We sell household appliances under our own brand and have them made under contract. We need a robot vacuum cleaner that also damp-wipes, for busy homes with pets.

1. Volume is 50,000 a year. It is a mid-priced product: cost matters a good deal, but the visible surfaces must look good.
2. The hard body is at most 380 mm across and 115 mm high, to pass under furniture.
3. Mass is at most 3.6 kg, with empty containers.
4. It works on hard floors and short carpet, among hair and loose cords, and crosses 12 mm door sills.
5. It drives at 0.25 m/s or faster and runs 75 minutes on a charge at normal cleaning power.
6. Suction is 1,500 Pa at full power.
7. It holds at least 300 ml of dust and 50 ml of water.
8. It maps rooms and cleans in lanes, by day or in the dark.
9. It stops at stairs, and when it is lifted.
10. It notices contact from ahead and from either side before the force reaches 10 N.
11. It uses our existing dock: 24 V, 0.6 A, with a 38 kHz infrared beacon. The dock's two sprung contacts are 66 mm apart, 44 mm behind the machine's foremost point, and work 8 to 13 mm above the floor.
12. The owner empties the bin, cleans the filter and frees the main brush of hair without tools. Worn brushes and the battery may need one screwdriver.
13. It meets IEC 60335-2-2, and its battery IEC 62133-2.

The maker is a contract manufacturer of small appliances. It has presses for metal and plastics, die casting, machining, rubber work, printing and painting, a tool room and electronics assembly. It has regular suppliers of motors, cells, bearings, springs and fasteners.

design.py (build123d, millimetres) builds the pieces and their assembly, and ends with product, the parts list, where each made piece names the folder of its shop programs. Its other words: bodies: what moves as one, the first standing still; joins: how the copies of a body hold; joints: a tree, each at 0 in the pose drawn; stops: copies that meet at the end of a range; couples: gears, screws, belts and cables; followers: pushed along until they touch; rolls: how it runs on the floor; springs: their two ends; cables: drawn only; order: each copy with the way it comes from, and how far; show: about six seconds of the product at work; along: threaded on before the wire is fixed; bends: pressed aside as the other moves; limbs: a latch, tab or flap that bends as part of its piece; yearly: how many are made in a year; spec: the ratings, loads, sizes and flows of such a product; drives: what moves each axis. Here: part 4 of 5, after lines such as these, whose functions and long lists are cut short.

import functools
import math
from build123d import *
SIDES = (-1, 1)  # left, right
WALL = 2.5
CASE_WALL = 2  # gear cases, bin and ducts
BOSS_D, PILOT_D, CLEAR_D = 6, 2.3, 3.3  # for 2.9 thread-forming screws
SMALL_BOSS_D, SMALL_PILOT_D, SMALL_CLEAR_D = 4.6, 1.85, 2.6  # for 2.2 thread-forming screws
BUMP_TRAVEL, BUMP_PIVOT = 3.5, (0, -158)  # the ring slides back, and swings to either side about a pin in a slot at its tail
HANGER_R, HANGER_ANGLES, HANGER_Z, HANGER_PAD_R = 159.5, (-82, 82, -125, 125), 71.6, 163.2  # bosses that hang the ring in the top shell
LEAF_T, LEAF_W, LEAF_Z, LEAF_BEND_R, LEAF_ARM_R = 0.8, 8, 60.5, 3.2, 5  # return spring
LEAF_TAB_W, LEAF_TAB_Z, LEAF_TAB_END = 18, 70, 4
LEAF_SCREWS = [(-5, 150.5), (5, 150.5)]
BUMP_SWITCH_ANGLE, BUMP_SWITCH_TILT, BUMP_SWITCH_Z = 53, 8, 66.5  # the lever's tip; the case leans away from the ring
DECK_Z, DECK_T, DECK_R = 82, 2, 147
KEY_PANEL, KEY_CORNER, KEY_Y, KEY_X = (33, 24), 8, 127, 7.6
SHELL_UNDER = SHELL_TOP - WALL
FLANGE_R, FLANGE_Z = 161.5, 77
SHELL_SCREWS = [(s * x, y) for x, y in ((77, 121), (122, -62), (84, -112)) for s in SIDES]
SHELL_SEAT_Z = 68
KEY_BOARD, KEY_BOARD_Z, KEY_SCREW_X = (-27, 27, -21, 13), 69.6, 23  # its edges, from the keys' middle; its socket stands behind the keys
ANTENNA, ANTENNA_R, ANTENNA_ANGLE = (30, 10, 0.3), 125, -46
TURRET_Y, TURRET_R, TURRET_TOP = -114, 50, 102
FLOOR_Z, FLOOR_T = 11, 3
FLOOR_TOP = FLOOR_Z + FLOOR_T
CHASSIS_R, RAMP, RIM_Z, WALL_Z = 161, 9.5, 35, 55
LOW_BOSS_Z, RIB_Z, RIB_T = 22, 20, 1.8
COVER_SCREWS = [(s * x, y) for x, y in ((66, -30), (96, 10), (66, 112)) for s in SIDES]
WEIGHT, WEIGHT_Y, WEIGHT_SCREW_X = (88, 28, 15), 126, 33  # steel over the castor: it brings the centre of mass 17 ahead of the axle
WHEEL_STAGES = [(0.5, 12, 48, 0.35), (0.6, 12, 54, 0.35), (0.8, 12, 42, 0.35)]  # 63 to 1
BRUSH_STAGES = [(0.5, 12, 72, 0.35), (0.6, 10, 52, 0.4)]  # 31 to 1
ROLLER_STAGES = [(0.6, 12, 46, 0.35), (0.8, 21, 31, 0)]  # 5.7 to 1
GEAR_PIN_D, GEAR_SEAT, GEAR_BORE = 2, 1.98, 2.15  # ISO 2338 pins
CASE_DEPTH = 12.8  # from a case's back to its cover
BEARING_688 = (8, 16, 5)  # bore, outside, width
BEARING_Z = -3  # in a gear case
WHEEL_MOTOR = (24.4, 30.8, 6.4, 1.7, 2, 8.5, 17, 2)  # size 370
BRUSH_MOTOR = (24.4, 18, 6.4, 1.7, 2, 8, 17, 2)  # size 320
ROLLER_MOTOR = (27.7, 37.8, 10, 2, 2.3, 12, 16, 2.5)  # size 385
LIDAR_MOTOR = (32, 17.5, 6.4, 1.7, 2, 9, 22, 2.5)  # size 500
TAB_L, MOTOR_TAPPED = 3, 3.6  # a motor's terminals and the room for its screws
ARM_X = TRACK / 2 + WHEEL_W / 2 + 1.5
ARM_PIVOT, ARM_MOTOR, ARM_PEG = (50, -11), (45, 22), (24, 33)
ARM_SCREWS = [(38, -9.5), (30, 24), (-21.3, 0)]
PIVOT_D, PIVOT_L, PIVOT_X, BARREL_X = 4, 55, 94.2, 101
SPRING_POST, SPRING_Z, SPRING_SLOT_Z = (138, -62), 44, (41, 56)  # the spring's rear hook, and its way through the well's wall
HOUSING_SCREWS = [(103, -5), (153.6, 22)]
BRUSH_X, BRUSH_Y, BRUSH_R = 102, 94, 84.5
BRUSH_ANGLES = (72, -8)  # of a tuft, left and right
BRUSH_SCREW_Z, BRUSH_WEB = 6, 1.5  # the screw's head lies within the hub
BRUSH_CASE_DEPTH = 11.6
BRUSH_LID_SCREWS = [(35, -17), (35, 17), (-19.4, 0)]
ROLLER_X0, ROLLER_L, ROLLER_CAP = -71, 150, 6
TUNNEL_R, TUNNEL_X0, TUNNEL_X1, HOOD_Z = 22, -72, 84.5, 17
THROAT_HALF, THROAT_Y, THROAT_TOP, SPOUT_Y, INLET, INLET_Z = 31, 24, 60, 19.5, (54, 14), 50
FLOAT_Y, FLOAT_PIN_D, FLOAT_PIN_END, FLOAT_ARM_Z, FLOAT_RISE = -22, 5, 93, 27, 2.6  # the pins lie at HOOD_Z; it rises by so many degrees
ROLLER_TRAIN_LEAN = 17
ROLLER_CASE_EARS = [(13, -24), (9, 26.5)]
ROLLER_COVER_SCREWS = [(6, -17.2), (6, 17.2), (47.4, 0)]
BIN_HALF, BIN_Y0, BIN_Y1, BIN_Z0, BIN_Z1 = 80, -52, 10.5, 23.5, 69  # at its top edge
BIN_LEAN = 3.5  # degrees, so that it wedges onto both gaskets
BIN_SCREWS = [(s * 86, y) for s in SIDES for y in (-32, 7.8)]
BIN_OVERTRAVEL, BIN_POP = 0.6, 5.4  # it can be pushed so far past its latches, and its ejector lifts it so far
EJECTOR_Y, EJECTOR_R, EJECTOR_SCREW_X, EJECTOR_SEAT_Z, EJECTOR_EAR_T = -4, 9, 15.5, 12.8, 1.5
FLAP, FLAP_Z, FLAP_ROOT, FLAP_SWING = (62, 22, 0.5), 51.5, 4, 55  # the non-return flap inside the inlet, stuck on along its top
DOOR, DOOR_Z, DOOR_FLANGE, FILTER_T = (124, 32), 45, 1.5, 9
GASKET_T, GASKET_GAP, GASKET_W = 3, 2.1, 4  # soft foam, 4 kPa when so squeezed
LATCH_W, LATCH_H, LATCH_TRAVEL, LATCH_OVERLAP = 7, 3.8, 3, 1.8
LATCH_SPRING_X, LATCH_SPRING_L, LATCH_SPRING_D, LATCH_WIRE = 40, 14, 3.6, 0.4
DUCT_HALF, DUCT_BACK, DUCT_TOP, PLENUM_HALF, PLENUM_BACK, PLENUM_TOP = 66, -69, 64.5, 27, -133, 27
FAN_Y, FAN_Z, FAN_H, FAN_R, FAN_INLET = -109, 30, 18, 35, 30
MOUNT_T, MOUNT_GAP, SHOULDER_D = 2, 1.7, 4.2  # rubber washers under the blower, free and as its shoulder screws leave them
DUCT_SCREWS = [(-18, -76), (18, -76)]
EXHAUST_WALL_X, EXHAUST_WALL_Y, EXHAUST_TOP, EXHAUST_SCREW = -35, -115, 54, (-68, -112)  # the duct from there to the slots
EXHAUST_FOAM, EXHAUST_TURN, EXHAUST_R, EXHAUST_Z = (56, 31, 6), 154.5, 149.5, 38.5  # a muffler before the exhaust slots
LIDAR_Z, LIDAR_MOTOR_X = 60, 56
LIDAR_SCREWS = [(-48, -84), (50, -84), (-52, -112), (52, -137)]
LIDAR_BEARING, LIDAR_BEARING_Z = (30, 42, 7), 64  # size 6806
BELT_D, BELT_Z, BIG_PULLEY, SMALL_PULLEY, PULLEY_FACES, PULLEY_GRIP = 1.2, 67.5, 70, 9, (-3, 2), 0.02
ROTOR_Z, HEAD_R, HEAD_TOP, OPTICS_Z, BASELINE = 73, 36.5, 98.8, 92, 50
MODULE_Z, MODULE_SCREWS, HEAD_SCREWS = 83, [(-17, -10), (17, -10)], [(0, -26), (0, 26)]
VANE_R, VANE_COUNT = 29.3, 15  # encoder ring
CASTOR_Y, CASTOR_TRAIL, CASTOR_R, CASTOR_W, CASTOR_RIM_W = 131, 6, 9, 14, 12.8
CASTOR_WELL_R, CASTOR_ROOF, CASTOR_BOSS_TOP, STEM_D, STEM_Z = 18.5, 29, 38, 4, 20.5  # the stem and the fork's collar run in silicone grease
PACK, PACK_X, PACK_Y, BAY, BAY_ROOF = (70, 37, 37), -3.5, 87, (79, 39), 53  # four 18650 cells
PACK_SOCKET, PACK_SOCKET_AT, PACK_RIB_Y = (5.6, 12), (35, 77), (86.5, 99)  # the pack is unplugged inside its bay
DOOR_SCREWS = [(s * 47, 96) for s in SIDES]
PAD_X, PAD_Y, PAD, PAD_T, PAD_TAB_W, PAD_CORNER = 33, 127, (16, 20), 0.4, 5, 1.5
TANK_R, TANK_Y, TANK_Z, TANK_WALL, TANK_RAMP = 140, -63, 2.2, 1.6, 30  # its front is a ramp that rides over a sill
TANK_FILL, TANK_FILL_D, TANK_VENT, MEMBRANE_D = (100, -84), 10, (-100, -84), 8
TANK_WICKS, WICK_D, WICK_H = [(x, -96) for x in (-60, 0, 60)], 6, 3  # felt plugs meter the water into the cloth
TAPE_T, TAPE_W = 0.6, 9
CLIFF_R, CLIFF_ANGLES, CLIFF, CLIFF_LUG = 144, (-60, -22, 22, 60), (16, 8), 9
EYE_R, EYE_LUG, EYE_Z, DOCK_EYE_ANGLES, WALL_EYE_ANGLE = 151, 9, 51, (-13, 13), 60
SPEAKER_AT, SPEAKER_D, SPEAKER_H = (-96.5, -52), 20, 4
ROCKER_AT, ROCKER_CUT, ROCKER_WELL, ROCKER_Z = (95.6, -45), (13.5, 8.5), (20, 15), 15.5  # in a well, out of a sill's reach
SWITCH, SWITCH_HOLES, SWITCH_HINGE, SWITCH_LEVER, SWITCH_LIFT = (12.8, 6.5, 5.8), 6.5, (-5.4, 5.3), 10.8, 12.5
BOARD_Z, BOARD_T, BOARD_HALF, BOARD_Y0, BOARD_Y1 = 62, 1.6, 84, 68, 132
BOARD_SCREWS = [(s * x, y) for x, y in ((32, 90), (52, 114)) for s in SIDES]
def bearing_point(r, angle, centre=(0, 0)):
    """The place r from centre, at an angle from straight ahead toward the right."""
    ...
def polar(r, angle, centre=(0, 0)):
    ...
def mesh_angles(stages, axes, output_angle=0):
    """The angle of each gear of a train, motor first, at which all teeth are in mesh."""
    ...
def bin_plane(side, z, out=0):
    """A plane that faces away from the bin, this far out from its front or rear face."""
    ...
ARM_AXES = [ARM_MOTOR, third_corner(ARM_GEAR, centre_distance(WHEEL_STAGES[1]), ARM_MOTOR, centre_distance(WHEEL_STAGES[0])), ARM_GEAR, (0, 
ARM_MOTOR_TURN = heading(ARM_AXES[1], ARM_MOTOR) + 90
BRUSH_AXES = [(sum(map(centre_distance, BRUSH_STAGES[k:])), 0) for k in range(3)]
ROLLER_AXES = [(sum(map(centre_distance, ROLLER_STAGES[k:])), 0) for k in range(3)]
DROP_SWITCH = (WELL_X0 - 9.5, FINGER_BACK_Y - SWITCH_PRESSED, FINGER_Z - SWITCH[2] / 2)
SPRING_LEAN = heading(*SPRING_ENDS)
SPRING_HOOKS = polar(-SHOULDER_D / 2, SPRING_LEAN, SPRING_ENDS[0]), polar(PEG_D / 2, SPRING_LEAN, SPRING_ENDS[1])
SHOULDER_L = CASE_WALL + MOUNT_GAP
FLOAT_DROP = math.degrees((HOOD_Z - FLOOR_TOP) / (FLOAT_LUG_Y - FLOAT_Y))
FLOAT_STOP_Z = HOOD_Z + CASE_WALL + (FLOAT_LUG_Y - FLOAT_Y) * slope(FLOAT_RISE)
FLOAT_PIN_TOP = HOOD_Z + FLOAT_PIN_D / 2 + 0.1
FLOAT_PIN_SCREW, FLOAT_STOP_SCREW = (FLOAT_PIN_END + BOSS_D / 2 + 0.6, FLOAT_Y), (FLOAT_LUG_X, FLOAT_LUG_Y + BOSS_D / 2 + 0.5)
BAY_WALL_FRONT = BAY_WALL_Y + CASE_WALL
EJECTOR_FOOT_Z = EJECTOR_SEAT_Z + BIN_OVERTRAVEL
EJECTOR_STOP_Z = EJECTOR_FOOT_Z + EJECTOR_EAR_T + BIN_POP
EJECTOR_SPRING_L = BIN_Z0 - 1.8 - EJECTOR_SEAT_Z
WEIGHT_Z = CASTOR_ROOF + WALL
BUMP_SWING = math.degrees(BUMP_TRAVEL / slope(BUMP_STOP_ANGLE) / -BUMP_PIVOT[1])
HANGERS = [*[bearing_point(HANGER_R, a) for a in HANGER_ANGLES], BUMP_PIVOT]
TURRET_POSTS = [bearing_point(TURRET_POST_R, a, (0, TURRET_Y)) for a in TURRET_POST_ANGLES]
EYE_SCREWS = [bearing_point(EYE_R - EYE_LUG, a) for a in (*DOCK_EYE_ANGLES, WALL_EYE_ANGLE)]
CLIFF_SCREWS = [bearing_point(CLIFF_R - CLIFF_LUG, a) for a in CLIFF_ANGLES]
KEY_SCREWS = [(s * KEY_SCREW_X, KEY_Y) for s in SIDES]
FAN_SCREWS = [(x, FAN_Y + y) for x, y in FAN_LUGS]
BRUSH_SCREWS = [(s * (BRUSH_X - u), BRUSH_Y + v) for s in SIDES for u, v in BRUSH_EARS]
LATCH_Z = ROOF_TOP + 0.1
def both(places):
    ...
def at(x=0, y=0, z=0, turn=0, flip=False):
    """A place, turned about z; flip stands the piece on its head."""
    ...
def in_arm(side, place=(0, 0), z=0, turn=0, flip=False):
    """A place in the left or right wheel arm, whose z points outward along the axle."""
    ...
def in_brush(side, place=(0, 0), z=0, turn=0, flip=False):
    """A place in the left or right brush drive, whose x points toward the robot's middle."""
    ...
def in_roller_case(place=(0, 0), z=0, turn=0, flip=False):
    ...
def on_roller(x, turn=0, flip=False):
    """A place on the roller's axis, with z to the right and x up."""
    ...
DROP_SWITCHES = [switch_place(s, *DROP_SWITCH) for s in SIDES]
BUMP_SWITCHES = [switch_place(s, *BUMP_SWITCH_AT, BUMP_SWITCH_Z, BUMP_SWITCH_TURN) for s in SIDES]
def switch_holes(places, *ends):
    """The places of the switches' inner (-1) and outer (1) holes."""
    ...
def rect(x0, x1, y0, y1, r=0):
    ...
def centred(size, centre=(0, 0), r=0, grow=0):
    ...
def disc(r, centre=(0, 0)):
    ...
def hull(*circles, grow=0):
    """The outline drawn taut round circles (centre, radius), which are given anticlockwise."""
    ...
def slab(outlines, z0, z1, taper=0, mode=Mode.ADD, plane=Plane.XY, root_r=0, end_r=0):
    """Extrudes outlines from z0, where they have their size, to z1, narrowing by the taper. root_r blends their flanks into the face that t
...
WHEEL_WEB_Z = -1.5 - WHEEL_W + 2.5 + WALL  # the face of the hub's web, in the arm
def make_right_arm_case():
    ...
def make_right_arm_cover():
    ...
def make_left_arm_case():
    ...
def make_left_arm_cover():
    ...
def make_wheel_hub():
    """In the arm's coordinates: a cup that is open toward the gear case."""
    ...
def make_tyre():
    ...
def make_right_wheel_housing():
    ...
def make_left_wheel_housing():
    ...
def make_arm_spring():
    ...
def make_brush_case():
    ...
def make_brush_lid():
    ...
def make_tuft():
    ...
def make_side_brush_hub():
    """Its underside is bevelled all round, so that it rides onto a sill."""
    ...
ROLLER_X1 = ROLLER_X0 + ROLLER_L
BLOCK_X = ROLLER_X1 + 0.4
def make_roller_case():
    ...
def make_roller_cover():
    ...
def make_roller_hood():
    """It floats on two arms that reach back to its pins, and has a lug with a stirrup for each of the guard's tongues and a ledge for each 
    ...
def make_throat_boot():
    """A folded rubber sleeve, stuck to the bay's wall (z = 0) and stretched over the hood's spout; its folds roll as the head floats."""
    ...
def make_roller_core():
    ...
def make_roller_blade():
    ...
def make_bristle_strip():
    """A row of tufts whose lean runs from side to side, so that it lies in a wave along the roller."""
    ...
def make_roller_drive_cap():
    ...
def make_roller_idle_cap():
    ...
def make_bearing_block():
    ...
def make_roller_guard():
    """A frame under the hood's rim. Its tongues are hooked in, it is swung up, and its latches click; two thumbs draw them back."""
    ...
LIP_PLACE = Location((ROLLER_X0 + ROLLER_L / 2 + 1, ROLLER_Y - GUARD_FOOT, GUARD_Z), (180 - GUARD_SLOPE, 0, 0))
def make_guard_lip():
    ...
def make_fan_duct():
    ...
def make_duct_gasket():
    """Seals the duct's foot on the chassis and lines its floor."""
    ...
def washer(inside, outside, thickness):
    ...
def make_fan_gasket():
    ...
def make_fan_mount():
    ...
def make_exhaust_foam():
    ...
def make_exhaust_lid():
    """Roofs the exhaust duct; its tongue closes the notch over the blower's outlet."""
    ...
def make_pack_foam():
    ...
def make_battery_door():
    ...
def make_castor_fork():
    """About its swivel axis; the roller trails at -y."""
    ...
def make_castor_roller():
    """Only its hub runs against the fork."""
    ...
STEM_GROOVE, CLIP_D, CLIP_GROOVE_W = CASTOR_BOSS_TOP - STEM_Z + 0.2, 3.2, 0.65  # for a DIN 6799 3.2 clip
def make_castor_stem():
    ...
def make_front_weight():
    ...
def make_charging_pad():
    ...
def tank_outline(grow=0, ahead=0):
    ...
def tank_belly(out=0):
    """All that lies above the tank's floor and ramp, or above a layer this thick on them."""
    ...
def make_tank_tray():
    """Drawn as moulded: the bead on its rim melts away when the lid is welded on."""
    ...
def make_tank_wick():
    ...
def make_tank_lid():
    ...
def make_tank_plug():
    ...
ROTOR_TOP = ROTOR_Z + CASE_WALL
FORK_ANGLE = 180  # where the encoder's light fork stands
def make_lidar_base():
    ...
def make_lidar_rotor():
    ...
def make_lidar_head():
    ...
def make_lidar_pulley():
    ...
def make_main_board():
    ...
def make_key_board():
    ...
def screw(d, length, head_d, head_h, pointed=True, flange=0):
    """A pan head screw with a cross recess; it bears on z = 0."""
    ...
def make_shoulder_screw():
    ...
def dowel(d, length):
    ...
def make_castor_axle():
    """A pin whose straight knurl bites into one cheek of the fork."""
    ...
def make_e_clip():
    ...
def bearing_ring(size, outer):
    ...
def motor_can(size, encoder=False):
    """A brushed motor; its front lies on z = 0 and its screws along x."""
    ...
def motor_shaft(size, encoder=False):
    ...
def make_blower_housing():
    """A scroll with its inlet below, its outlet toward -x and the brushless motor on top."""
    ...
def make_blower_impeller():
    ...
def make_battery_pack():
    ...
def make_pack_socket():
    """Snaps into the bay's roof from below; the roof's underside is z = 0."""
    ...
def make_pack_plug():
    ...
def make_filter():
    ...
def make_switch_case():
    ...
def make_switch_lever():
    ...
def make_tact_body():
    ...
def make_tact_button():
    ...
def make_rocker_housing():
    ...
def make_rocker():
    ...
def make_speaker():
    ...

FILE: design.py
def make_cliff_sensor():
    """Looks down; its lug points to -y and lies on z = 0."""
    bottom = FLOOR_Z + 0.6 - LOW_BOSS_Z
    with BuildPart() as sensor:
        slab(centred(CLIFF, r=1), bottom, CASE_WALL)
        slab(hull(((0, 0), 3.5), ((0, -CLIFF_LUG), 3.5)), 0, CASE_WALL)
        pocket([centred((5.5, 5), (s * 3.6, 0), 1) for s in SIDES], bottom, bottom + 2)
        posts(both([(3.6, 0)]), bottom + 2, bottom + 0.6, 3, 0)  # emitter and receiver
        holes([(0, -CLIFF_LUG)], 0, CASE_WALL, CLEAR_D)
    return sensor.part


def make_infrared_eye():
    """Looks along +y; its lug points to -y and hangs under z = 0."""
    with BuildPart() as eye:
        slab(rect(-7, 7, -4.5, 4, 1), 0, -13)
        slab(hull(((0, 0), 3.5), ((0, -EYE_LUG), 3.5)), 0, -CASE_WALL)
        slab([disc(2.4, (s * 3.3, -8)) for s in SIDES], -4, -6, plane=Plane.XZ)
        holes([(0, -EYE_LUG)], 0, -CASE_WALL, CLEAR_D)
    return eye.part


def make_range_module():
    """A board with an optical bench, on which a laser and a line camera look along +y."""
    axis, reach = OPTICS_Z - MODULE_Z, BASELINE / 2
    with BuildPart() as module:
        slab(rect(-29, 29, -15, 12, 3), 0, BOARD_T)
        slab(rect(-30, 30, -4, 6), BOARD_T, axis + 4.6)
        slab(centred((7, 7), (0, -10)), BOARD_T, BOARD_T + 1)
        slab(disc(3.2, (-reach, axis)), -6, -17, plane=Plane.XZ)
        slab(disc(4.6, (reach - 1, axis)), -6, -16, plane=Plane.XZ)
        pocket([disc(1.5, (-reach, axis)), disc(3.2, (reach - 1, axis))], -17, -15, plane=Plane.XZ)
        holes(MODULE_SCREWS, 0, BOARD_T, SMALL_CLEAR_D)
    return module.part


def make_pickup_coil():
    """Wound on a bobbin whose flange lies on the rotor (z = 0), under the range module."""
    low, high = LIDAR_BEARING_Z + 0.5 - ROTOR_TOP, MODULE_Z - ROTOR_TOP
    with BuildPart() as coil:
        turned((10.5, low), (12.7, low), (12.7, 0), (14.5, 0), (14.5, 1), (11.7, 1), (11.7, high), (10.5, high))
    return coil.part


def make_light_fork():
    with BuildPart() as fork:
        slab(centred((5.4, 4), (0, 0)), 0, 8)
        pocket(centred((2.8, 5)), 8, 3.5)
        slab(centred((5.9, 2.5)), 0, -CASE_WALL)
    return fork.part


def make_lidar_belt():
    path = hull(((0, 0), BIG_PULLEY / 2), ((LIDAR_MOTOR_X, 0), SMALL_PULLEY / 2)).outer_wire()
    with BuildPart() as belt:
        with BuildSketch(Plane(path @ 0, z_dir=path % 0)):
            Circle(BELT_D / 2)
        sweep(path=path)
    return belt.part


def make_mop_tape():
    """Holds the cloth all round its edge and up the ramp."""
    with BuildPart() as tape:
        slab((tank_outline(-2, 2) - tank_outline(-2 - TAPE_W, -TAPE_W)).face(), 0, FLOOR_Z)
        add(tank_belly(TAPE_T), mode=Mode.INTERSECT)
        add(tank_belly(), mode=Mode.SUBTRACT)
    return tape.part


def make_mop_cloth():
    """As it lies, with its pile of 3.5 pressed to 2.2 on the floor: that wipes with about 2 N, and carries the tail while the tank is on."""
    with BuildPart() as cloth:
        slab(tank_outline(2, 3.4), 0, FLOOR_Z - CASE_WALL)
        add(tank_belly(TANK_Z), mode=Mode.INTERSECT)
        add([tank_belly(), make_mop_tape()], mode=Mode.SUBTRACT)
    return cloth.part


def make_vent_membrane():
    with BuildPart() as membrane:
        slab(disc(MEMBRANE_D / 2), 0, 0.3)
    return membrane.part


def make_mesh_filter():
    with BuildPart() as mesh:
        slab(centred(DOOR, r=2, grow=-0.8), 0, 0.3)
    return mesh.part


def make_antenna():
    with BuildPart() as antenna:
        slab(centred(ANTENNA[:2], r=1), 0, -ANTENNA[2])
    return antenna.part


def down(places, z):
    """Places for screws that are driven from above."""
    return [at(x, y, z) for x, y in places]


def up(places, z):
    return [at(x, y, z, flip=True) for x, y in places]


def in_turret(place=(0, 0), z=0, turn=0, flip=False):
    return at(place[0], TURRET_Y + place[1], z, turn, flip)


def along_y(x, y, z):
    return Location((x, y, z), (-90, 0, 0))


def along_x(x, y, z):
    return Location((x, y, z), (0, 90, 0))


def motor_screws(motor, place, turn):
    return [polar(s * motor[6] / 2, turn, place) for s in SIDES]


ARM_TURNS = mesh_angles(WHEEL_STAGES, ARM_AXES)
BRUSH_TURNS = {s: mesh_angles(BRUSH_STAGES, BRUSH_AXES, angle - 90 - 90 * s) for s, angle in zip(SIDES, BRUSH_ANGLES)}
ROLLER_TURNS = mesh_angles(ROLLER_STAGES, ROLLER_AXES)
BRUSH_LID_TOP = BRUSH_CASE_DEPTH + CASE_WALL
KEY_BOARD_TOP = KEY_BOARD_Z + BOARD_T
LATCH_SPRING_Z = LATCH_Z + LATCH_H / 2
FLAP_PLACE = Location(bin_plane(1, FLAP_Z, -CASE_WALL * math.cos(math.radians(BIN_LEAN)) - FLAP[2]))
ANTENNA_PLACE = at(*bearing_point(ANTENNA_R, ANTENNA_ANGLE), SHELL_UNDER, -ANTENNA_ANGLE)
CASTOR_AXLE_Y = CASTOR_Y - CASTOR_TRAIL
SWITCH_PLACES = DROP_SWITCHES + BUMP_SWITCHES
LIDAR_MOTOR_AT = (LIDAR_MOTOR_X, 0)

if __name__ == "__main__":
    tapper, long_tapper, small_tapper = screw(2.9, 9.5, 5.5, 2.4), screw(2.9, 13, 5.5, 2.4), screw(2.2, 6.5, 4.2, 1.8)
    flanged_tapper = screw(2.9, 8, 5.5, 2.4, flange=12)
    m2_screw, m25_screw = screw(2, 4, 4, 1.6, pointed=False), screw(2.5, 5, 5, 2.1, pointed=False)
    key, pinion, tyre, wheel_hub, brush_hub = make_key(), make_motor_pinion(), make_tyre(), make_wheel_hub(), make_side_brush_hub()
    first_gear, second_gear, output_gear_ = make_wheel_first_gear(), make_wheel_second_gear(), make_wheel_output_gear()
    brush_case, brush_lid, brush_first, brush_output = make_brush_case(), make_brush_lid(), make_brush_first_gear(), make_brush_output_gear()
    blade, bristles, cliff, eye, pad = make_roller_blade(), make_bristle_strip(), make_cliff_sensor(), make_infrared_eye(), make_charging_pad()
    switch_case, switch_lever, latch = make_switch_case(), make_switch_lever(), make_bin_latch()
    bearing_places = [*[in_arm(s, z=BEARING_Z) for s in SIDES], in_roller_case(z=BEARING_Z)]
    assembly = Compound(children=[
        at() * make_chassis(),  # Chassis-1
        at() * make_bottom_cover(),  # Bottom cover-1
        *[place * tapper for place in up(COVER_SCREWS, FLOOR_Z - CASE_WALL)],  # Bottom cover screw
        at() * make_top_shell(),  # Top shell-1
        at() * make_deck_ring(),  # Deck ring-1
        at() * make_front_inlay(),  # Front inlay-1
        at() * make_rear_inlay(),  # Rear inlay-1
        *[place * tapper for place in up(SHELL_SCREWS, SHELL_SEAT_Z - WALL)],  # Shell screw
        at() * make_bumper(),  # Bumper-1
        at() * make_bumper_skirt(),  # Bumper skirt-1
        at() * make_bumper_window(),  # Bumper window-1
        at() * make_bumper_strip(),  # Bumper strip-1
        at() * make_bumper_spring(),  # Bumper spring-1
        *[place * small_tapper for place in up(LEAF_SCREWS, LEAF_TAB_Z - LEAF_T)],  # Leaf screw
        *[place * flanged_tapper for place in up(HANGERS, HANGER_Z)],  # Hanger screw
        *[place * switch_case for place in SWITCH_PLACES],  # Microswitch
        *[place * switch_lever for place in SWITCH_PLACES],  # Microswitch lever
        *[place * screw(1.9, 10, 3.5, 1.4) for place in down(switch_holes(DROP_SWITCHES, -1), DROP_SWITCH[2] + SWITCH[2]) + up(switch_holes(BUMP_SWITCHES, -1), BUMP_SWITCH_Z)],  # Switch screw
        *[at(0, KEY_Y, turn=90 - 90 * s) * key for s in SIDES],  # Key
        at(0, KEY_Y, KEY_BOARD_Z) * make_key_board(),  # Key board-1
        *[at(s * KEY_X, KEY_Y, KEY_BOARD_TOP) * make_tact_body() for s in SIDES],  # Tact switch
        *[at(s * KEY_X, KEY_Y, KEY_BOARD_TOP) * make_tact_button() for s in SIDES],  # Tact button
        *[place * small_tapper for place in up(KEY_SCREWS, KEY_BOARD_Z)],  # Key board screw
        ANTENNA_PLACE * make_antenna(),  # Antenna-1
        in_turret() * make_turret_foot(),  # Turret foot-1
        in_turret() * make_turret_window(),  # Turret window-1
        in_turret() * make_turret_cap(),  # Turret cap-1
        *[place * long_tapper for place in up(TURRET_POSTS, SHELL_UNDER)],  # Turret screw
        *[at(*bearing_point(EYE_R, a), EYE_Z + CASE_WALL, -a) * eye for a in DOCK_EYE_ANGLES],  # Dock receiver
        at(*bearing_point(EYE_R, WALL_EYE_ANGLE), EYE_Z + CASE_WALL, -WALL_EYE_ANGLE) * eye,  # Wall sensor-1
        *[place * tapper for place in up(EYE_SCREWS, EYE_Z)],  # Sensor screw
        *[at(*bearing_point(CLIFF_R, a), LOW_BOSS_Z, -a) * cliff for a in CLIFF_ANGLES],  # Cliff sensor
        *[place * tapper for place in down(CLIFF_SCREWS, LOW_BOSS_Z + CASE_WALL)],  # Cliff screw

        at() * make_bin_top(),  # Bin top-1
        at() * make_bin_button(),  # Bin button-1
        *[at(turn=90 - 90 * s) * latch for s in SIDES],  # Bin latch
        *[at(turn=90 - 90 * s) * along_x(LATCH_SPRING_X, 0, LATCH_SPRING_Z) * make_latch_spring() for s in SIDES],  # Latch spring
        at() * make_bin_roof(),  # Bin roof-1
        at() * make_bin_tub(),  # Bin tub-1
        FLAP_PLACE * make_bin_flap(),  # Bin flap-1
        Location(bin_plane(-1, DOOR_Z)) * make_bin_door(),  # Bin door-1
        Location(bin_plane(-1, DOOR_Z, DOOR_FLANGE - FILTER_T - 1.8)) * make_mesh_filter(),  # Mesh filter-1
        Location(bin_plane(-1, DOOR_Z, DOOR_FLANGE - FILTER_T)) * make_filter(),  # Filter-1
        *[place * tapper for place in up(BIN_SCREWS, BIN_Z1)],  # Bin screw
        at() * make_bin_ejector(),  # Bin ejector-1
        at(0, EJECTOR_Y, EJECTOR_SEAT_Z) * make_ejector_spring(),  # Ejector spring-1
        *[place * flanged_tapper for place in down(both([(EJECTOR_SCREW_X, EJECTOR_Y)]), EJECTOR_STOP_Z)],  # Ejector screw
        at() * make_bay_wall(),  # Bay wall-1
        along_y(0, BAY_WALL_FRONT, INLET_Z) * make_throat_boot(),  # Throat boot-1
        Location(bin_plane(1, INLET_Z, GASKET_GAP - GASKET_T)) * make_inlet_gasket(),  # Inlet gasket-1
        Location(bin_plane(-1, DOOR_Z, DOOR_FLANGE + GASKET_GAP - GASKET_T)) * make_outlet_gasket(),  # Outlet gasket-1
        at(z=FLOOR_TOP) * make_duct_gasket(),  # Duct gasket-1
        at() * make_fan_duct(),  # Fan duct-1
        *[place * tapper for place in down(DUCT_SCREWS, PLENUM_TOP)],  # Duct screw
        at(0, FAN_Y, PLENUM_TOP) * make_fan_gasket(),  # Fan gasket-1
        *[place * make_fan_mount() for place in down(FAN_SCREWS, FAN_Z - MOUNT_GAP)],  # Fan mount
        at(0, FAN_Y, FAN_Z) * make_blower_housing(),  # Blower-1
        at(0, FAN_Y, FAN_Z) * make_blower_impeller(),  # Blower impeller-1

        *[place * make_shoulder_screw() for place in down(FAN_SCREWS, FAN_Z + CASE_WALL)],  # Blower screw
        at(turn=EXHAUST_TURN) * along_y(0, EXHAUST_R, EXHAUST_Z) * make_exhaust_foam(),  # Exhaust foam-1
        at() * make_exhaust_lid(),  # Exhaust lid-1
        at(*EXHAUST_SCREW, EXHAUST_TOP + CASE_WALL) * tapper,  # Exhaust screw-1

        in_arm(-1) * make_left_arm_case(),  # Left arm case-1
        in_arm(1) * make_right_arm_case(),  # Right arm case-1
        in_arm(-1) * make_left_arm_cover(),  # Left arm cover-1
        in_arm(1) * make_right_arm_cover(),  # Right arm cover-1
        *[in_arm(s, p, CASE_DEPTH + CASE_WALL) * small_tapper for s in SIDES for p in ARM_SCREWS],  # Arm cover screw
        *[in_arm(s, ARM_MOTOR, 0, ARM_MOTOR_TURN) * motor_can(WHEEL_MOTOR, True) for s in SIDES],  # Wheel motor
        *[in_arm(s, ARM_MOTOR) * motor_shaft(WHEEL_MOTOR, True) for s in SIDES],  # Wheel motor shaft
        *[in_arm(s, p, CASE_WALL) * m2_screw for s in SIDES for p in motor_screws(WHEEL_MOTOR, ARM_MOTOR, ARM_MOTOR_TURN)],  # Wheel motor screw
        *[in_arm(s, ARM_MOTOR, 4, ARM_TURNS[0]) * pinion for s in SIDES],  # Motor pinion
        *[in_arm(s, ARM_AXES[1], 0, ARM_TURNS[1]) * first_gear for s in SIDES],  # Wheel first gear
        *[in_arm(s, ARM_AXES[2], 0, ARM_TURNS[2]) * second_gear for s in SIDES],  # Wheel second gear
        *[in_arm(s) * output_gear_ for s in SIDES],  # Wheel output gear
        *[in_arm(s, ARM_AXES[1], 1.1) * dowel(GEAR_PIN_D, 14) for s in SIDES],  # Short gear pin
        *[in_arm(s, ARM_AXES[2], -0.9) * dowel(GEAR_PIN_D, 16) for s in SIDES],  # Long gear pin
        *[place * bearing_ring(BEARING_688, True) for place in bearing_places],  # Bearing outer ring
        *[place * bearing_ring(BEARING_688, False) for place in bearing_places],  # Bearing inner ring
        *[in_arm(s) * wheel_hub for s in SIDES],  # Wheel hub
        *[in_arm(s) * tyre for s in SIDES],  # Tyre
        *[in_arm(s, z=WHEEL_WEB_Z - WALL, flip=True) * tapper for s in SIDES],  # Wheel screw
        *[in_arm(s, ARM_PIVOT, PIVOT_X - ARM_X) * dowel(PIVOT_D, PIVOT_L) for s in SIDES],  # Pivot pin
        *[Location((s * SPRING_POST[0], *SPRING_HOOKS[0]), (SPRING_LEAN - 90, 0, 0)) * make_arm_spring() for s in SIDES],  # Arm spring
        *[place * make_shoulder_screw() for place in down(both([SPRING_POST]), SPRING_Z + SHOULDER_L / 2)],  # Spring screw
        at() * make_left_wheel_housing(),  # Left wheel housing-1
        at() * make_right_wheel_housing(),  # Right wheel housing-1
        *[place * tapper for place in down(both(HOUSING_SCREWS), RIM_Z + WALL)],  # Housing screw

        *[in_brush(s) * brush_case for s in SIDES],  # Brush case
        *[in_brush(s) * brush_lid for s in SIDES],  # Brush lid
        *[in_brush(s, p, BRUSH_LID_TOP) * small_tapper for s in SIDES for p in BRUSH_LID_SCREWS],  # Brush lid screw
        *[place * tapper for place in down(BRUSH_SCREWS, LOW_BOSS_Z + CASE_WALL)],  # Brush case screw
        *[in_brush(s, BRUSH_AXES[0], BRUSH_LID_TOP, 90, True) * motor_can(BRUSH_MOTOR) for s in SIDES],  # Brush motor
        *[in_brush(s, BRUSH_AXES[0], BRUSH_LID_TOP, 90, True) * motor_shaft(BRUSH_MOTOR) for s in SIDES],  # Brush motor shaft
        *[in_brush(s, p, BRUSH_CASE_DEPTH, flip=True) * m2_screw for s in SIDES for p in motor_screws(BRUSH_MOTOR, BRUSH_AXES[0], 90)],  # Brush motor screw
        *[in_brush(s, BRUSH_AXES[0], 5.9, BRUSH_TURNS[s][0]) * pinion for s in SIDES],  # Motor pinion
        *[in_brush(s, BRUSH_AXES[1], 0, BRUSH_TURNS[s][1]) * brush_first for s in SIDES],  # Brush first gear
        *[in_brush(s, turn=BRUSH_TURNS[s][2]) * brush_output for s in SIDES],  # Brush output gear
        *[in_brush(s, BRUSH_AXES[1], -0.5) * dowel(GEAR_PIN_D, 14) for s in SIDES],  # Short gear pin
        *[at(s * BRUSH_X, BRUSH_Y, 0, a) * brush_hub for s, a in zip(SIDES, BRUSH_ANGLES)],  # Side brush hub
        *[at(s * BRUSH_X, BRUSH_Y, 0, a + 120 * k) * make_tuft() for s, a in zip(SIDES, BRUSH_ANGLES) for k in range(3)],  # Bristle tuft
        *[place * small_tapper for place in up(both([(BRUSH_X, BRUSH_Y)]), BRUSH_SCREW_Z)],  # Side brush screw

        at() * make_roller_hood(),  # Roller hood-1
        *[place * flanged_tapper for place in down(both([FLOAT_PIN_SCREW]), FLOAT_PIN_TOP) + down(both([FLOAT_STOP_SCREW]), FLOAT_STOP_Z)],  # Hood screw
        in_roller_case() * make_roller_case(),  # Roller case-1
        in_roller_case() * make_roller_cover(),  # Roller cover-1
        *[in_roller_case(p, CASE_WALL) * tapper for p in ROLLER_CASE_EARS],  # Roller case screw
        *[in_roller_case(p, CASE_DEPTH + CASE_WALL) * small_tapper for p in ROLLER_COVER_SCREWS],  # Roller cover screw
        in_roller_case(ROLLER_AXES[0], 0, 90) * motor_can(ROLLER_MOTOR),  # Roller motor-1
        in_roller_case(ROLLER_AXES[0]) * motor_shaft(ROLLER_MOTOR),  # Roller motor shaft-1
        *[in_roller_case(p, CASE_WALL) * m25_screw for p in motor_screws(ROLLER_MOTOR, ROLLER_AXES[0], 90)],  # Roller motor screw
        in_roller_case(ROLLER_AXES[0], 7.7, ROLLER_TURNS[0]) * make_roller_pinion(),  # Roller pinion-1
        in_roller_case(ROLLER_AXES[1], 0, ROLLER_TURNS[1]) * make_roller_first_gear(),  # Roller first gear-1
        in_roller_case() * make_roller_output_gear(),  # Roller output gear-1
        in_roller_case(ROLLER_AXES[1], -0.9) * dowel(GEAR_PIN_D, 16),  # Long gear pin-3
        on_roller(ROLLER_X0 + ROLLER_CAP, -ROLLER_TRAIN_LEAN) * make_roller_core(),  # Roller core-1
        *[on_roller(ROLLER_X0 + ROLLER_CAP, 120 * k - ROLLER_TRAIN_LEAN) * blade for k in range(3)],  # Roller blade
        *[on_roller(ROLLER_X0 + ROLLER_CAP, 120 * k + 60 - ROLLER_TRAIN_LEAN) * bristles for k in range(3)],  # Bristle strip
        on_roller(ROLLER_X0, -ROLLER_TRAIN_LEAN) * make_roller_drive_cap(),  # Roller drive cap-1
        on_roller(ROLLER_X1, -ROLLER_TRAIN_LEAN, True) * make_roller_idle_cap(),  # Roller idle cap-1
        on_roller(ROLLER_X1 - 7) * dowel(3, 14),  # Roller pin-1
        on_roller(BLOCK_X) * make_bearing_block(),  # Bearing block-1
        on_roller(BLOCK_X) * washer(3.04, 6, 6),  # Roller bush-1
        at() * make_roller_guard(),  # Roller guard-1
        LIP_PLACE * make_guard_lip(),  # Guard lip-1

        in_turret() * make_lidar_base(),  # Lidar base-1
        *[place * tapper for place in down(LIDAR_SCREWS, LIDAR_Z + CASE_WALL)],  # Lidar screw
        in_turret(LIDAR_MOTOR_AT, LIDAR_Z, 90) * motor_can(LIDAR_MOTOR),  # Lidar motor-1
        in_turret(LIDAR_MOTOR_AT, LIDAR_Z) * motor_shaft(LIDAR_MOTOR),  # Lidar motor shaft-1
        *[in_turret(p, LIDAR_Z + CASE_WALL) * m25_screw for p in motor_screws(LIDAR_MOTOR, LIDAR_MOTOR_AT, 90)],  # Lidar motor screw
        in_turret(LIDAR_MOTOR_AT) * make_lidar_pulley(),  # Lidar pulley-1
        in_turret(z=BELT_Z) * make_lidar_belt(),  # Lidar belt-1
        in_turret(z=LIDAR_BEARING_Z) * bearing_ring(LIDAR_BEARING, True),  # Lidar bearing outer ring-1
        in_turret(z=LIDAR_BEARING_Z) * bearing_ring(LIDAR_BEARING, False),  # Lidar bearing inner ring-1
        in_turret(z=LIDAR_Z + CASE_WALL) * washer(9.95, 13.5, 9),  # Lidar power coil-1
        in_turret(z=ROTOR_TOP) * make_pickup_coil(),  # Lidar pickup coil-1
        in_turret(polar(VANE_R, FORK_ANGLE), LIDAR_Z + CASE_WALL) * make_light_fork(),  # Lidar encoder-1
        in_turret() * make_lidar_rotor(),  # Lidar rotor-1
        in_turret(z=MODULE_Z) * make_range_module(),  # Lidar range module-1
        *[in_turret(p, MODULE_Z + BOARD_T) * small_tapper for p in MODULE_SCREWS],  # Module screw
        in_turret() * make_lidar_head(),  # Lidar head-1
        *[in_turret(p, ROTOR_Z, flip=True) * small_tapper for p in HEAD_SCREWS],  # Head screw

        at(0, CASTOR_Y) * make_castor_fork(),  # Castor fork-1
        along_x(0, CASTOR_AXLE_Y, CASTOR_R) * make_castor_roller(),  # Castor roller-1
        along_x(-10, CASTOR_AXLE_Y, CASTOR_R) * make_castor_axle(),  # Castor axle-1
        at(0, CASTOR_Y, STEM_Z) * make_castor_stem(),  # Castor stem-1
        at(0, CASTOR_Y, STEM_Z + STEM_GROOVE + 0.02, -90) * make_e_clip(),  # Castor clip-1
        at(0, WEIGHT_Y, WEIGHT_Z) * make_front_weight(),  # Front weight-1
        *[place * screw(2.9, 25, 5.5, 2.4) for place in down(both([(WEIGHT_SCREW_X, WEIGHT_Y)]), WEIGHT_Z + WEIGHT[2])],  # Weight screw
        at(z=BOARD_Z) * make_main_board(),  # Main board-1
        *[place * tapper for place in down(BOARD_SCREWS, BOARD_Z + BOARD_T)],  # Board screw
        at(PACK_X, PACK_Y, FLOOR_TOP) * make_battery_pack(),  # Battery pack-1
        at(*PACK_SOCKET_AT, BAY_ROOF) * make_pack_socket(),  # Battery socket-1
        at(*PACK_SOCKET_AT, BAY_ROOF) * make_pack_plug(),  # Battery plug-1
        at(PACK_X, PACK_Y, BAY_ROOF - 3) * make_pack_foam(),  # Pack foam-1
        at() * make_battery_door(),  # Battery door-1
        *[place * small_tapper for place in up(DOOR_SCREWS, FLOOR_Z - CASE_WALL)],  # Door screw
        *[at(s * PAD_X, PAD_Y, FLOOR_Z) * pad for s in SIDES],  # Charging pad
        at(*ROCKER_AT, ROCKER_Z, flip=True) * make_rocker_housing(),  # Main switch-1
        at(*ROCKER_AT, ROCKER_Z, flip=True) * make_rocker(),  # Main switch rocker-1
        at(*SPEAKER_AT, FLOOR_TOP) * make_speaker(),  # Speaker-1
        at() * make_tank_tray(),  # Tank tray-1
        at() * make_tank_lid(),  # Tank lid-1
        at(*TANK_FILL, FLOOR_Z) * make_tank_plug(),  # Tank plug-1
        *[place * make_tank_wick() for place in down(TANK_WICKS, TANK_Z)],  # Tank wick
        at(*TANK_VENT, FLOOR_Z - 0.5) * make_vent_membrane(),  # Vent membrane-1
        at() * make_mop_tape(),  # Mop tape-1
        at() * make_mop_cloth(),  # Mop cloth-1
    ])


# The product


def copies(name, *numbers):
    return [f"{name}-{n}" for n in numbers]


def first(name, count):
    return copies(name, *range(1, count + 1))


def share(name, n, count):
    """The copies that belong to the left (1) or right (2) side, which has count of them."""
    return copies(name, *range((n - 1) * count + 1, n * count + 1))


def made(material, finish, *names, **more):
    return {name: {"folder": name.lower().replace(" ", "_"), "material": material, "finish": finish, **more} for name in names}


def bought(what, *names, **more):
    return {name: {"bought": what, **more} for name in names}


def motor_pieces(name, what, size, grams, shaft_grams):
    threads = [{"male": False, "d": size[7], "pitch": 0.4 if size[7] == 2 else 0.45, "from": [s * size[6] / 2, 0, 0], "to": [s * size[6] / 2, 0, -MOTOR_TAPPED]} for s in SIDES]
    return {**bought(what, name, material="steel", finish="zinc steel", grams=grams, threads=threads), **bought(what, f"{name} shaft", material="steel", finish="steel", grams=shaft_grams)}


def hinge(name, on, place, **more):
    """A hinge about the z axis of a place; it moves the body of the same name."""
    return {"name": name, "type": "hinge", "on": on, "moves": name, "at": list(place.position), "axis": list(place.z_axis.direction), **more}


def slide(name, on, where, axis, travel, **more):
    return {"name": name, "type": "slide", "on": on, "moves": name, "at": list(where), "axis": list(axis), "range": [0, travel], **more}


def train(stages, joints, gears):
    """The couples of a gear train; joints and gears are listed from the motor on."""
    return [{"follows": joints[k], "drive": joints[k + 1], "ratio": -stage[2] / stage[1], "between": [gears[k], gears[k + 1]]} for k, stage in enumerate(stages)]


def put(names, way=None, travel=40, **more):
    return {"put": [names] if isinstance(names, str) else names, **({"from": list(way), "travel": travel} if way else {}), **more}


def group(name, *steps):
    return {"group": name, "steps": list(steps)}


ABOVE, BELOW, AHEAD, RIGHT, LEFT = (0, 0, 1), (0, 0, -1), (0, 1, 0), (1, 0, 0), (-1, 0, 0)
HANDS = [(1, -1, "left", "Left"), (2, 1, "right", "Right")]
BLACK, GREY, GLOSS = "#19191b plastic", "#45464c plastic", "#08080c gloss plastic"
SWITCH_NAMES = ["left drop lever", "right drop lever", "left bump lever", "right bump lever"]

pieces = {
    **made("ABS", BLACK, "Chassis", "Bottom cover", "Bin roof", "Fan duct", "Left wheel housing", "Right wheel housing", "Wheel hub", "Roller hood", "Roller guard", "Lidar head", "Battery door",
           "Bay wall", "Exhaust lid"),
    **made("PC-ABS", BLACK, "Top shell", "Bumper", "Bumper skirt", "Turret foot", "Turret cap"),
    **made("PBT-GF30", BLACK, "Left arm case", "Right arm case", "Left arm cover", "Right arm cover", "Brush case", "Brush lid", "Roller case", "Roller cover", "Lidar base"),
    **made("ABS", GREY, "Deck ring", "Front inlay", "Rear inlay", "Bin top", "Bin door", "Roller core", "Tank tray", "Tank lid"),
    **made("ABS", GLOSS, "Bin button"),
    **made("PC", GLOSS, "Bumper window", "Turret window", "Key"),
    **made("PC", "clear", "Bin tub"),
    **made("acetal (POM)", "white plastic", "Wheel first gear", "Wheel output gear", "Brush first gear", "Roller output gear", "Bin latch", "Bearing block",
           "Roller drive cap", "Roller idle cap"),
    **made("acetal (POM)", BLACK, "Castor fork", "Lidar rotor", "Bin ejector"),
    **made("PA6", "#e8e0c8 plastic", "Wheel second gear", "Brush output gear", "Roller first gear"),
    **made("PA6", BLACK, "Side brush hub", "Castor roller"),
    **made("TPE", "#2a2a2c rubber", "Tyre", "Bumper strip"),
    **made("TPE", "#8a8d92 rubber", "Roller blade"),
    **made("silicone", "#8a8d92 rubber", "Tank plug"),
    **made("rubber EPDM", "black rubber", "Fan mount", "Guard lip", "Bin flap", "Throat boot"),
    **made("felt", "white felt", "Tank wick"),
    **made("foam", "#303032 foam", "Inlet gasket", "Outlet gasket", "Duct gasket", "Fan gasket", "Exhaust foam", "Pack foam"),
    **made("brass C360", "brass", "Lidar pulley"),
    **made("brass C260", "nickel", "Charging pad", set=True),
    **made("cold-heading steel C10C", "zinc steel", "Castor stem"),
    **made("mild steel S235", "zinc steel", "Front weight"),
    **made("spring steel", "steel", "Arm spring", "Latch spring", "Ejector spring"),
    **made("stainless spring steel 301", "stainless steel", "Bumper spring", flexible=True),
    **made("FR4", "green", "Main board", "Key board"),
    **bought("TAPPING 2.9x9.5", "Shell screw", "Sensor screw", "Cliff screw", "Bin screw", "Duct screw", "Wheel screw", "Housing screw", "Brush case screw", "Exhaust screw",
             "Roller case screw", "Lidar screw", "Board screw", "Bottom cover screw"),
    **bought("TAPPING 2.9x13", "Turret screw"), **bought("TAPPING 2.9x25", "Weight screw"),
    **bought("washer-head thread-forming shoulder screw 2.9 x 13, shoulder 4.2 x 3.7", "Blower screw", "Spring screw", material="steel", finish="zinc steel", grams=1.2,
             threads=[{"male": True, "d": 2.9, "pitch": -1.3, "from": [0, 0, -SHOULDER_L], "to": [0, 0, -13]}]),
    **bought("TAPPING 2.2x6.5", "Door screw", "Leaf screw", "Key board screw", "Arm cover screw", "Brush lid screw", "Side brush screw", "Roller cover screw", "Module screw", "Head screw"),
    **bought("washer-head thread-forming screw 2.9 x 8, washer 12", "Hanger screw", "Ejector screw", "Hood screw", material="steel", finish="zinc steel", grams=1.2,
             threads=[{"male": True, "d": 2.9, "pitch": -1.3, "from": [0, 0, 0], "to": [0, 0, -8]}]),
    **bought("pan head thread-forming screw 1.9 x 10", "Switch screw", material="steel", finish="zinc steel", grams=0.2,
             threads=[{"male": True, "d": 1.9, "pitch": -0.7, "from": [0, 0, -4], "to": [0, 0, -10]}]),
    **bought("ISO7045 M2x4", "Wheel motor screw", "Brush motor screw"),  # bought with a locking patch
    **bought("ISO7045 M2.5x5", "Roller motor screw", "Lidar motor screw"),  # bought with a locking patch
    **bought("ISO2338 2x14", "Short gear pin"), **bought("ISO2338 2x16", "Long gear pin"), **bought("ISO2338 3x14", "Roller pin"),
    **bought("steel pin 3 x 20, knurled at one end", "Castor axle", material="steel", finish="steel", grams=1.1),
    **bought("ISO2338 4x55", "Pivot pin"), **bought("DIN6799 3.2", "Castor clip"),
    **bought("BEARING 688", "Bearing outer ring", "Bearing inner ring"),
    **bought("thin section bearing 30 x 42 x 7, radial, 2.9 kN", "Lidar bearing outer ring", "Lidar bearing inner ring", material="bearing steel", finish="ground steel", grams=12.5),
    **bought("POM motor pinion, module 0.5, 12 teeth, press fit on a 2 mm shaft", "Motor pinion", material="acetal (POM)", finish="white plastic", grams=0.15),
    **bought("brass motor pinion, module 0.6, 12 teeth, press fit on a 2.3 mm shaft", "Roller pinion", material="brass", finish="brass", grams=1.4),
    **bought("sintered bronze bush 3 x 6 x 6", "Roller bush", material="sintered bronze", finish="bronze", grams=0.9),
    **motor_pieces("Wheel motor", "brushed DC motor 370 with Hall encoder and suppression capacitors, 12 V, 6000 rpm, 4 W", WHEEL_MOTOR, 56, 2),
    **motor_pieces("Brush motor", "brushed DC motor 320 with suppression capacitors, 12 V, 6000 rpm, 1.5 W", BRUSH_MOTOR, 30, 0.3),
    **motor_pieces("Roller motor", "brushed DC motor 385 with suppression capacitors, 12 V, 9500 rpm, 10 W", ROLLER_MOTOR, 75, 0.5),
    **motor_pieces("Lidar motor", "brushed DC motor 500 with suppression capacitors, 5 V, 3100 rpm, 0.5 W", LIDAR_MOTOR, 42, 0.3),
    **bought("brushless blower motor with impeller, scroll, driver and tachometer, 14.4 V 27 W, 16500 rpm, 1800 Pa", "Blower", material="PBT-GF30", finish="#d8d8d4 plastic", grams=120),
    **bought("brushless blower motor with impeller, scroll, driver and tachometer, 14.4 V 27 W, 16500 rpm, 1800 Pa", "Blower impeller", material="PBT-GF30", finish=BLACK, grams=30),
    **bought("lithium-ion battery pack, four 18650 cells, 14.4 V 3.4 Ah, with protection board and thermistor", "Battery pack", material="lithium-ion", finish="#2060c0 plastic", grams=210),
    **bought("keyed snap-in panel socket, 3 ways, 2.5 pitch, 5 A", "Battery socket", material="pa66", finish="white plastic", grams=0.8),
    **bought("keyed crimp plug, 3 ways, 2.5 pitch, 5 A", "Battery plug", material="pa66", finish="white plastic", grams=0.5),
    **bought("lever microswitch 12.8 x 6.5 x 5.8, solder pins, 1 A, 0.3 N", "Microswitch", material="pbt", finish="black plastic", grams=0.5),
    **bought("lever microswitch 12.8 x 6.5 x 5.8, solder pins, 1 A, 0.3 N", "Microswitch lever", material="stainless steel 301", finish="stainless steel", grams=0.1),
    **bought("SMD tact switch 6 x 6, 5 high, 1.6 N", "Tact switch", material="pa6", finish="black plastic", grams=0.25),
    **bought("SMD tact switch 6 x 6, 5 high, 1.6 N", "Tact button", material="pom", finish="grey plastic", grams=0.03),
    **bought("rectangular rocker switch 15 x 10.5, cut-out 13.5 x 8.5, 1-pole, 3 A", "Main switch", material="pa66", finish="black plastic", grams=1.4),
    **bought("rectangular rocker switch 15 x 10.5, cut-out 13.5 x 8.5, 1-pole, 3 A", "Main switch rocker", material="pa66", finish="red plastic", grams=0.5),
    **bought("mylar cone speaker, 20 mm, 8 ohm, 0.5 W", "Speaker", material="steel", finish="zinc steel", grams=2.5),
    **bought("infrared reflective cliff sensor, 3.3 V", "Cliff sensor", material="PC", finish=GLOSS, grams=2),
    **bought("infrared receiver module, 38 kHz, 3.3 V", "Dock receiver", material="PC", finish=GLOSS, grams=2),
    **bought("infrared reflective distance sensor, 3.3 V", "Wall sensor", material="PC", finish=GLOSS, grams=2),
    **bought("laser triangulation range module, class 1, 5 V 1 W, with infrared data link", "Lidar range module", material="aluminium", finish="#23402a plastic", grams=26),
    **bought("wireless power transmitter coil with driver and infrared data receiver, 5 V 2 W", "Lidar power coil", material="copper", finish="copper", grams=4),
    **bought("wireless power receiver coil on a flanged bobbin, 5 V", "Lidar pickup coil", material="copper", finish="copper", grams=5),
    **bought("slotted optical encoder sensor, 3.3 V", "Lidar encoder", material="PC", finish="black plastic", grams=0.3),
    **bought("round drive belt 1.2 mm, endless, 235 long", "Lidar belt", material="polyurethane", finish="black rubber", grams=0.3, flexible=True),
    **bought("pleated air filter element, 120 x 28 x 9", "Filter", material="filter paper", finish="white paper", grams=8),
    **bought("nylon filter mesh, 60 to the inch, 122 x 30", "Mesh filter", material="nylon mesh", finish="white fabric", grams=0.4),
    **bought("self-adhesive vent patch 8 mm, water-tight membrane on a polyester backing", "Vent membrane", material="polyester", finish="white plastic", grams=0.02),
    **bought("self-adhesive flexible Wi-Fi antenna, 2.4 GHz, 30 x 10, with U.FL lead", "Antenna", material="polyimide", finish="black plastic", grams=0.4),
    **bought("nylon bristle tuft, 65 long", "Bristle tuft", material="nylon bristle", finish="#141416 plastic", grams=0.3, flexible=True),
    **bought("nylon bristle strip brush, 138 long", "Bristle strip", material="nylon bristle", finish="#141416 plastic", grams=3),
    **bought("microfibre mop cloth with self-adhesive hook-and-loop tape", "Mop cloth", material="fabric", finish="#9fb4c4 fabric", grams=9),
    **bought("microfibre mop cloth with self-adhesive hook-and-loop tape", "Mop tape", material="fabric", finish="black fabric", grams=1),
}

bodies = {
    "body": ["Chassis-1"],
    "bumper": ["Bumper-1", "Bumper skirt-1", "Bumper window-1", "Bumper strip-1", *first("Hanger screw", 5)],
    "bin": ["Bin top-1", "Bin roof-1", "Bin tub-1", "Bin flap-1", "Bin door-1", "Mesh filter-1", "Filter-1", *first("Latch spring", 2), *first("Bin screw", 4)],
    "bin button": ["Bin button-1"],
    "bin ejector": ["Bin ejector-1"],
    "cleaning head": ["Roller hood-1", "Roller guard-1", "Guard lip-1", "Roller case-1", "Roller cover-1", "Roller motor-1", "Long gear pin-3", "Bearing outer ring-3", "Bearing block-1", "Roller bush-1",
                      *first("Roller case screw", 2), *first("Roller cover screw", 3), *first("Roller motor screw", 2)],
    "fan": ["Blower impeller-1"],
    "roller": ["Roller output gear-1", "Bearing inner ring-3", "Roller core-1", "Roller drive cap-1", "Roller idle cap-1", "Roller pin-1", *first("Roller blade", 3), *first("Bristle strip", 3)],
    "roller gear": ["Roller first gear-1"],
    "roller rotor": ["Roller motor shaft-1", "Roller pinion-1"],
    "lidar": ["Lidar rotor-1", "Lidar bearing inner ring-1", "Lidar pickup coil-1", "Lidar range module-1", "Lidar head-1", *first("Module screw", 2), *first("Head screw", 2)],
    "lidar motor rotor": ["Lidar motor shaft-1", "Lidar pulley-1"],
    "castor swivel": ["Castor fork-1", "Castor stem-1", "Castor clip-1", "Castor axle-1"],
    "castor roller": ["Castor roller-1"],
    "main switch": ["Main switch rocker-1"],
    **{name: [f"Microswitch lever-{k + 1}"] for k, name in enumerate(SWITCH_NAMES)},
}

joints = [
    {"name": "bumper", "type": "turn-slide", "on": "body", "moves": "bumper", "at": [*BUMP_PIVOT, FLANGE_Z], "axis": [0, -1, 0], "about": list(ABOVE),
     "range": {"slide": [0, BUMP_TRAVEL], "turn": [-BUMP_SWING, BUMP_SWING]}},
    slide("bin", "body", (0, 0, BIN_Z1), ABOVE, 70, comes_out=True, holds_by="hand", after={"bin button": LATCH_TRAVEL}),  # seated, its latches hold it; lifted, the hand
    slide("bin ejector", "body", (0, EJECTOR_Y, EJECTOR_FOOT_Z), ABOVE, BIN_POP),
    slide("bin button", "bin", (0, 0, DECK_Z), BELOW, LATCH_TRAVEL),
    hinge("fan", "body", at(0, FAN_Y, FAN_Z + FAN_H)),
    hinge("cleaning head", "body", along_x(0, FLOAT_Y, HOOD_Z), range=[-FLOAT_DROP, FLOAT_RISE], holds_by="load", lifted=True),  # it rests on the floor
    hinge("roller", "cleaning head", in_roller_case()),
    hinge("roller gear", "cleaning head", in_roller_case(ROLLER_AXES[1], 6)),
    hinge("roller rotor", "cleaning head", in_roller_case(ROLLER_AXES[0])),
    hinge("lidar", "body", in_turret(z=BELT_Z)),
    hinge("lidar motor rotor", "body", in_turret(LIDAR_MOTOR_AT, LIDAR_Z)),
    hinge("castor swivel", "body", at(0, CASTOR_Y, CASTOR_ROOF + 4)),
    hinge("castor roller", "castor swivel", along_x(0, CASTOR_AXLE_Y, CASTOR_R)),
    hinge("main switch", "body", along_y(*ROCKER_AT, ROCKER_Z - 0.75), range=[-22, 0], holds_by=["Main switch-1", "Main switch rocker-1"]),
]
couples = [
    *train(ROLLER_STAGES, ["roller rotor", "roller gear", "roller"], ["Roller pinion-1", "Roller first gear-1", "Roller output gear-1"]),
    {"follows": "lidar motor rotor", "drive": "lidar", "between": ["Lidar pulley-1", "Lidar rotor-1"], "belt": "Lidar belt-1"},
]
followers = [{"joint": "bin ejector", "between": ["Bin ejector-1", "Bin tub-1"], "toward": 1}]
limbs = [{"name": "bin flap", "of": "Bin flap-1", "box": [[-FLAP[0], FLAP_ROOT - FLAP[1] / 2, -1], [FLAP[0], FLAP[1], 1]],
          "at": list((FLAP_PLACE * Pos(0, FLAP_ROOT - FLAP[1] / 2)).position), "axis": list(LEFT), "range": [0, FLAP_SWING]}]
stops = [
    *[{"joint": "bumper.slide", "at": travel, "between": ["Bumper-1", "Top shell-1"]} for travel in (0, BUMP_TRAVEL)],
    {"joint": "cleaning head", "at": -FLOAT_DROP, "between": ["Roller hood-1", "Chassis-1"]},
    {"joint": "cleaning head", "at": FLOAT_RISE, "between": ["Roller hood-1", "Hood screw-3"]},
    {"joint": "bin ejector", "at": BIN_POP, "between": ["Bin ejector-1", "Ejector screw-1"]},
    {"joint": "bin button", "at": 0, "between": ["Bin button-1", "Bin top-1"]},
    {"joint": "bin button", "at": LATCH_TRAVEL, "between": ["Bin button-1", "Bin roof-1"]},
]
springs = [
    {"copy": "Ejector spring-1", "from": ["body", [0, EJECTOR_Y, EJECTOR_SEAT_Z]], "to": ["bin ejector", [0, EJECTOR_Y, EJECTOR_SEAT_Z + EJECTOR_SPRING_L]]},
]
drives = [
    {"joint": "roller", "by": ["Roller motor-1", "Roller motor shaft-1"], "rated": 0.04, "peak": 0.12, "speed": 8400, "brake": False},
    {"joint": "fan", "by": ["Blower-1", "Blower impeller-1"], "rated": 0.011, "peak": 0.02, "speed": 99000, "brake": False},
    {"joint": "lidar", "by": ["Lidar motor-1", "Lidar motor shaft-1"], "rated": 0.008, "peak": 0.02, "speed": 1800, "brake": False},
]
joins = [
    *[[name, "Top shell-1", "glue"] for name in ("Deck ring-1", "Front inlay-1", "Rear inlay-1")],
    ["Bumper skirt-1", "Bumper-1", "weld"], ["Bin roof-1", "Bin tub-1", "weld"],
    ["Tank tray-1", "Tank lid-1", "weld"],  # ultrasonic, and tried for leaks
    ["Bumper window-1", "Bumper-1", "glue"], ["Bumper strip-1", "Bumper-1", "glue"], ["Bin door-1", "Bin tub-1", "snap"],
    ["Filter-1", "Bin door-1", "press"],  # a push fit of its card frame, which the outlet gasket keeps home
    ["Bin flap-1", "Bin tub-1", "glue"], ["Mesh filter-1", "Bin door-1", "glue"], ["Antenna-1", "Top shell-1", "glue"], ["Roller guard-1", "Roller hood-1", "snap"],
    ["Inlet gasket-1", "Bay wall-1", "glue"], ["Throat boot-1", "Bay wall-1", "glue"], ["Outlet gasket-1", "Fan duct-1", "glue"], ["Fan gasket-1", "Fan duct-1", "glue"],
    ["Duct gasket-1", "Chassis-1", "glue"], ["Exhaust foam-1", "Chassis-1", "glue"], ["Pack foam-1", "Chassis-1", "glue"], ["Speaker-1", "Chassis-1", "glue"], ["Guard lip-1", "Roller guard-1", "glue"],
    ["Bearing outer ring-3", "Roller case-1", "press"], ["Bearing inner ring-3", "Roller output gear-1", "press"], ["Long gear pin-3", "Roller case-1", "press"],
    ["Roller pinion-1", "Roller motor shaft-1", "press"], ["Roller drive cap-1", "Roller core-1", "press"], ["Roller idle cap-1", "Roller core-1", "press"],
    ["Roller pin-1", "Roller idle cap-1", "press"], ["Roller bush-1", "Bearing block-1", "press"],
    ["Lidar bearing outer ring-1", "Lidar base-1", "press"], ["Lidar bearing inner ring-1", "Lidar rotor-1", "press"], ["Lidar pulley-1", "Lidar motor shaft-1", "press"],
    ["Lidar power coil-1", "Lidar base-1", "glue"], ["Lidar encoder-1", "Lidar base-1", "glue"],
    ["Castor stem-1", "Castor fork-1", "press"], ["Castor axle-1", "Castor fork-1", "press"], ["Castor clip-1", "Castor stem-1", "snap"],
    ["Main switch-1", "Chassis-1", "snap"], ["Battery socket-1", "Chassis-1", "snap"], ["Battery plug-1", "Battery socket-1", "snap"], ["Tank lid-1", "Chassis-1", "snap"],
    ["Tank plug-1", "Tank lid-1", "press"], ["Mop tape-1", "Tank tray-1", "glue"], ["Vent membrane-1", "Tank lid-1", "glue"], *[[wick, "Tank tray-1", "press"] for wick in first("Tank wick", 3)],
]
module_steps, brush_steps, side_brush_steps = [], [], []

for k, (name, place) in enumerate(zip(SWITCH_NAMES, SWITCH_PLACES)):
    joints.append(hinge(name, "body", place * at(*SWITCH_HINGE, SWITCH[2] / 2, flip=True), range=[0, 12]))
    followers.append({"joint": name, "between": [f"Microswitch lever-{k + 1}", ["Left arm case-1", "Right arm case-1", "Bumper-1", "Bumper-1"][k]], "toward": -1})
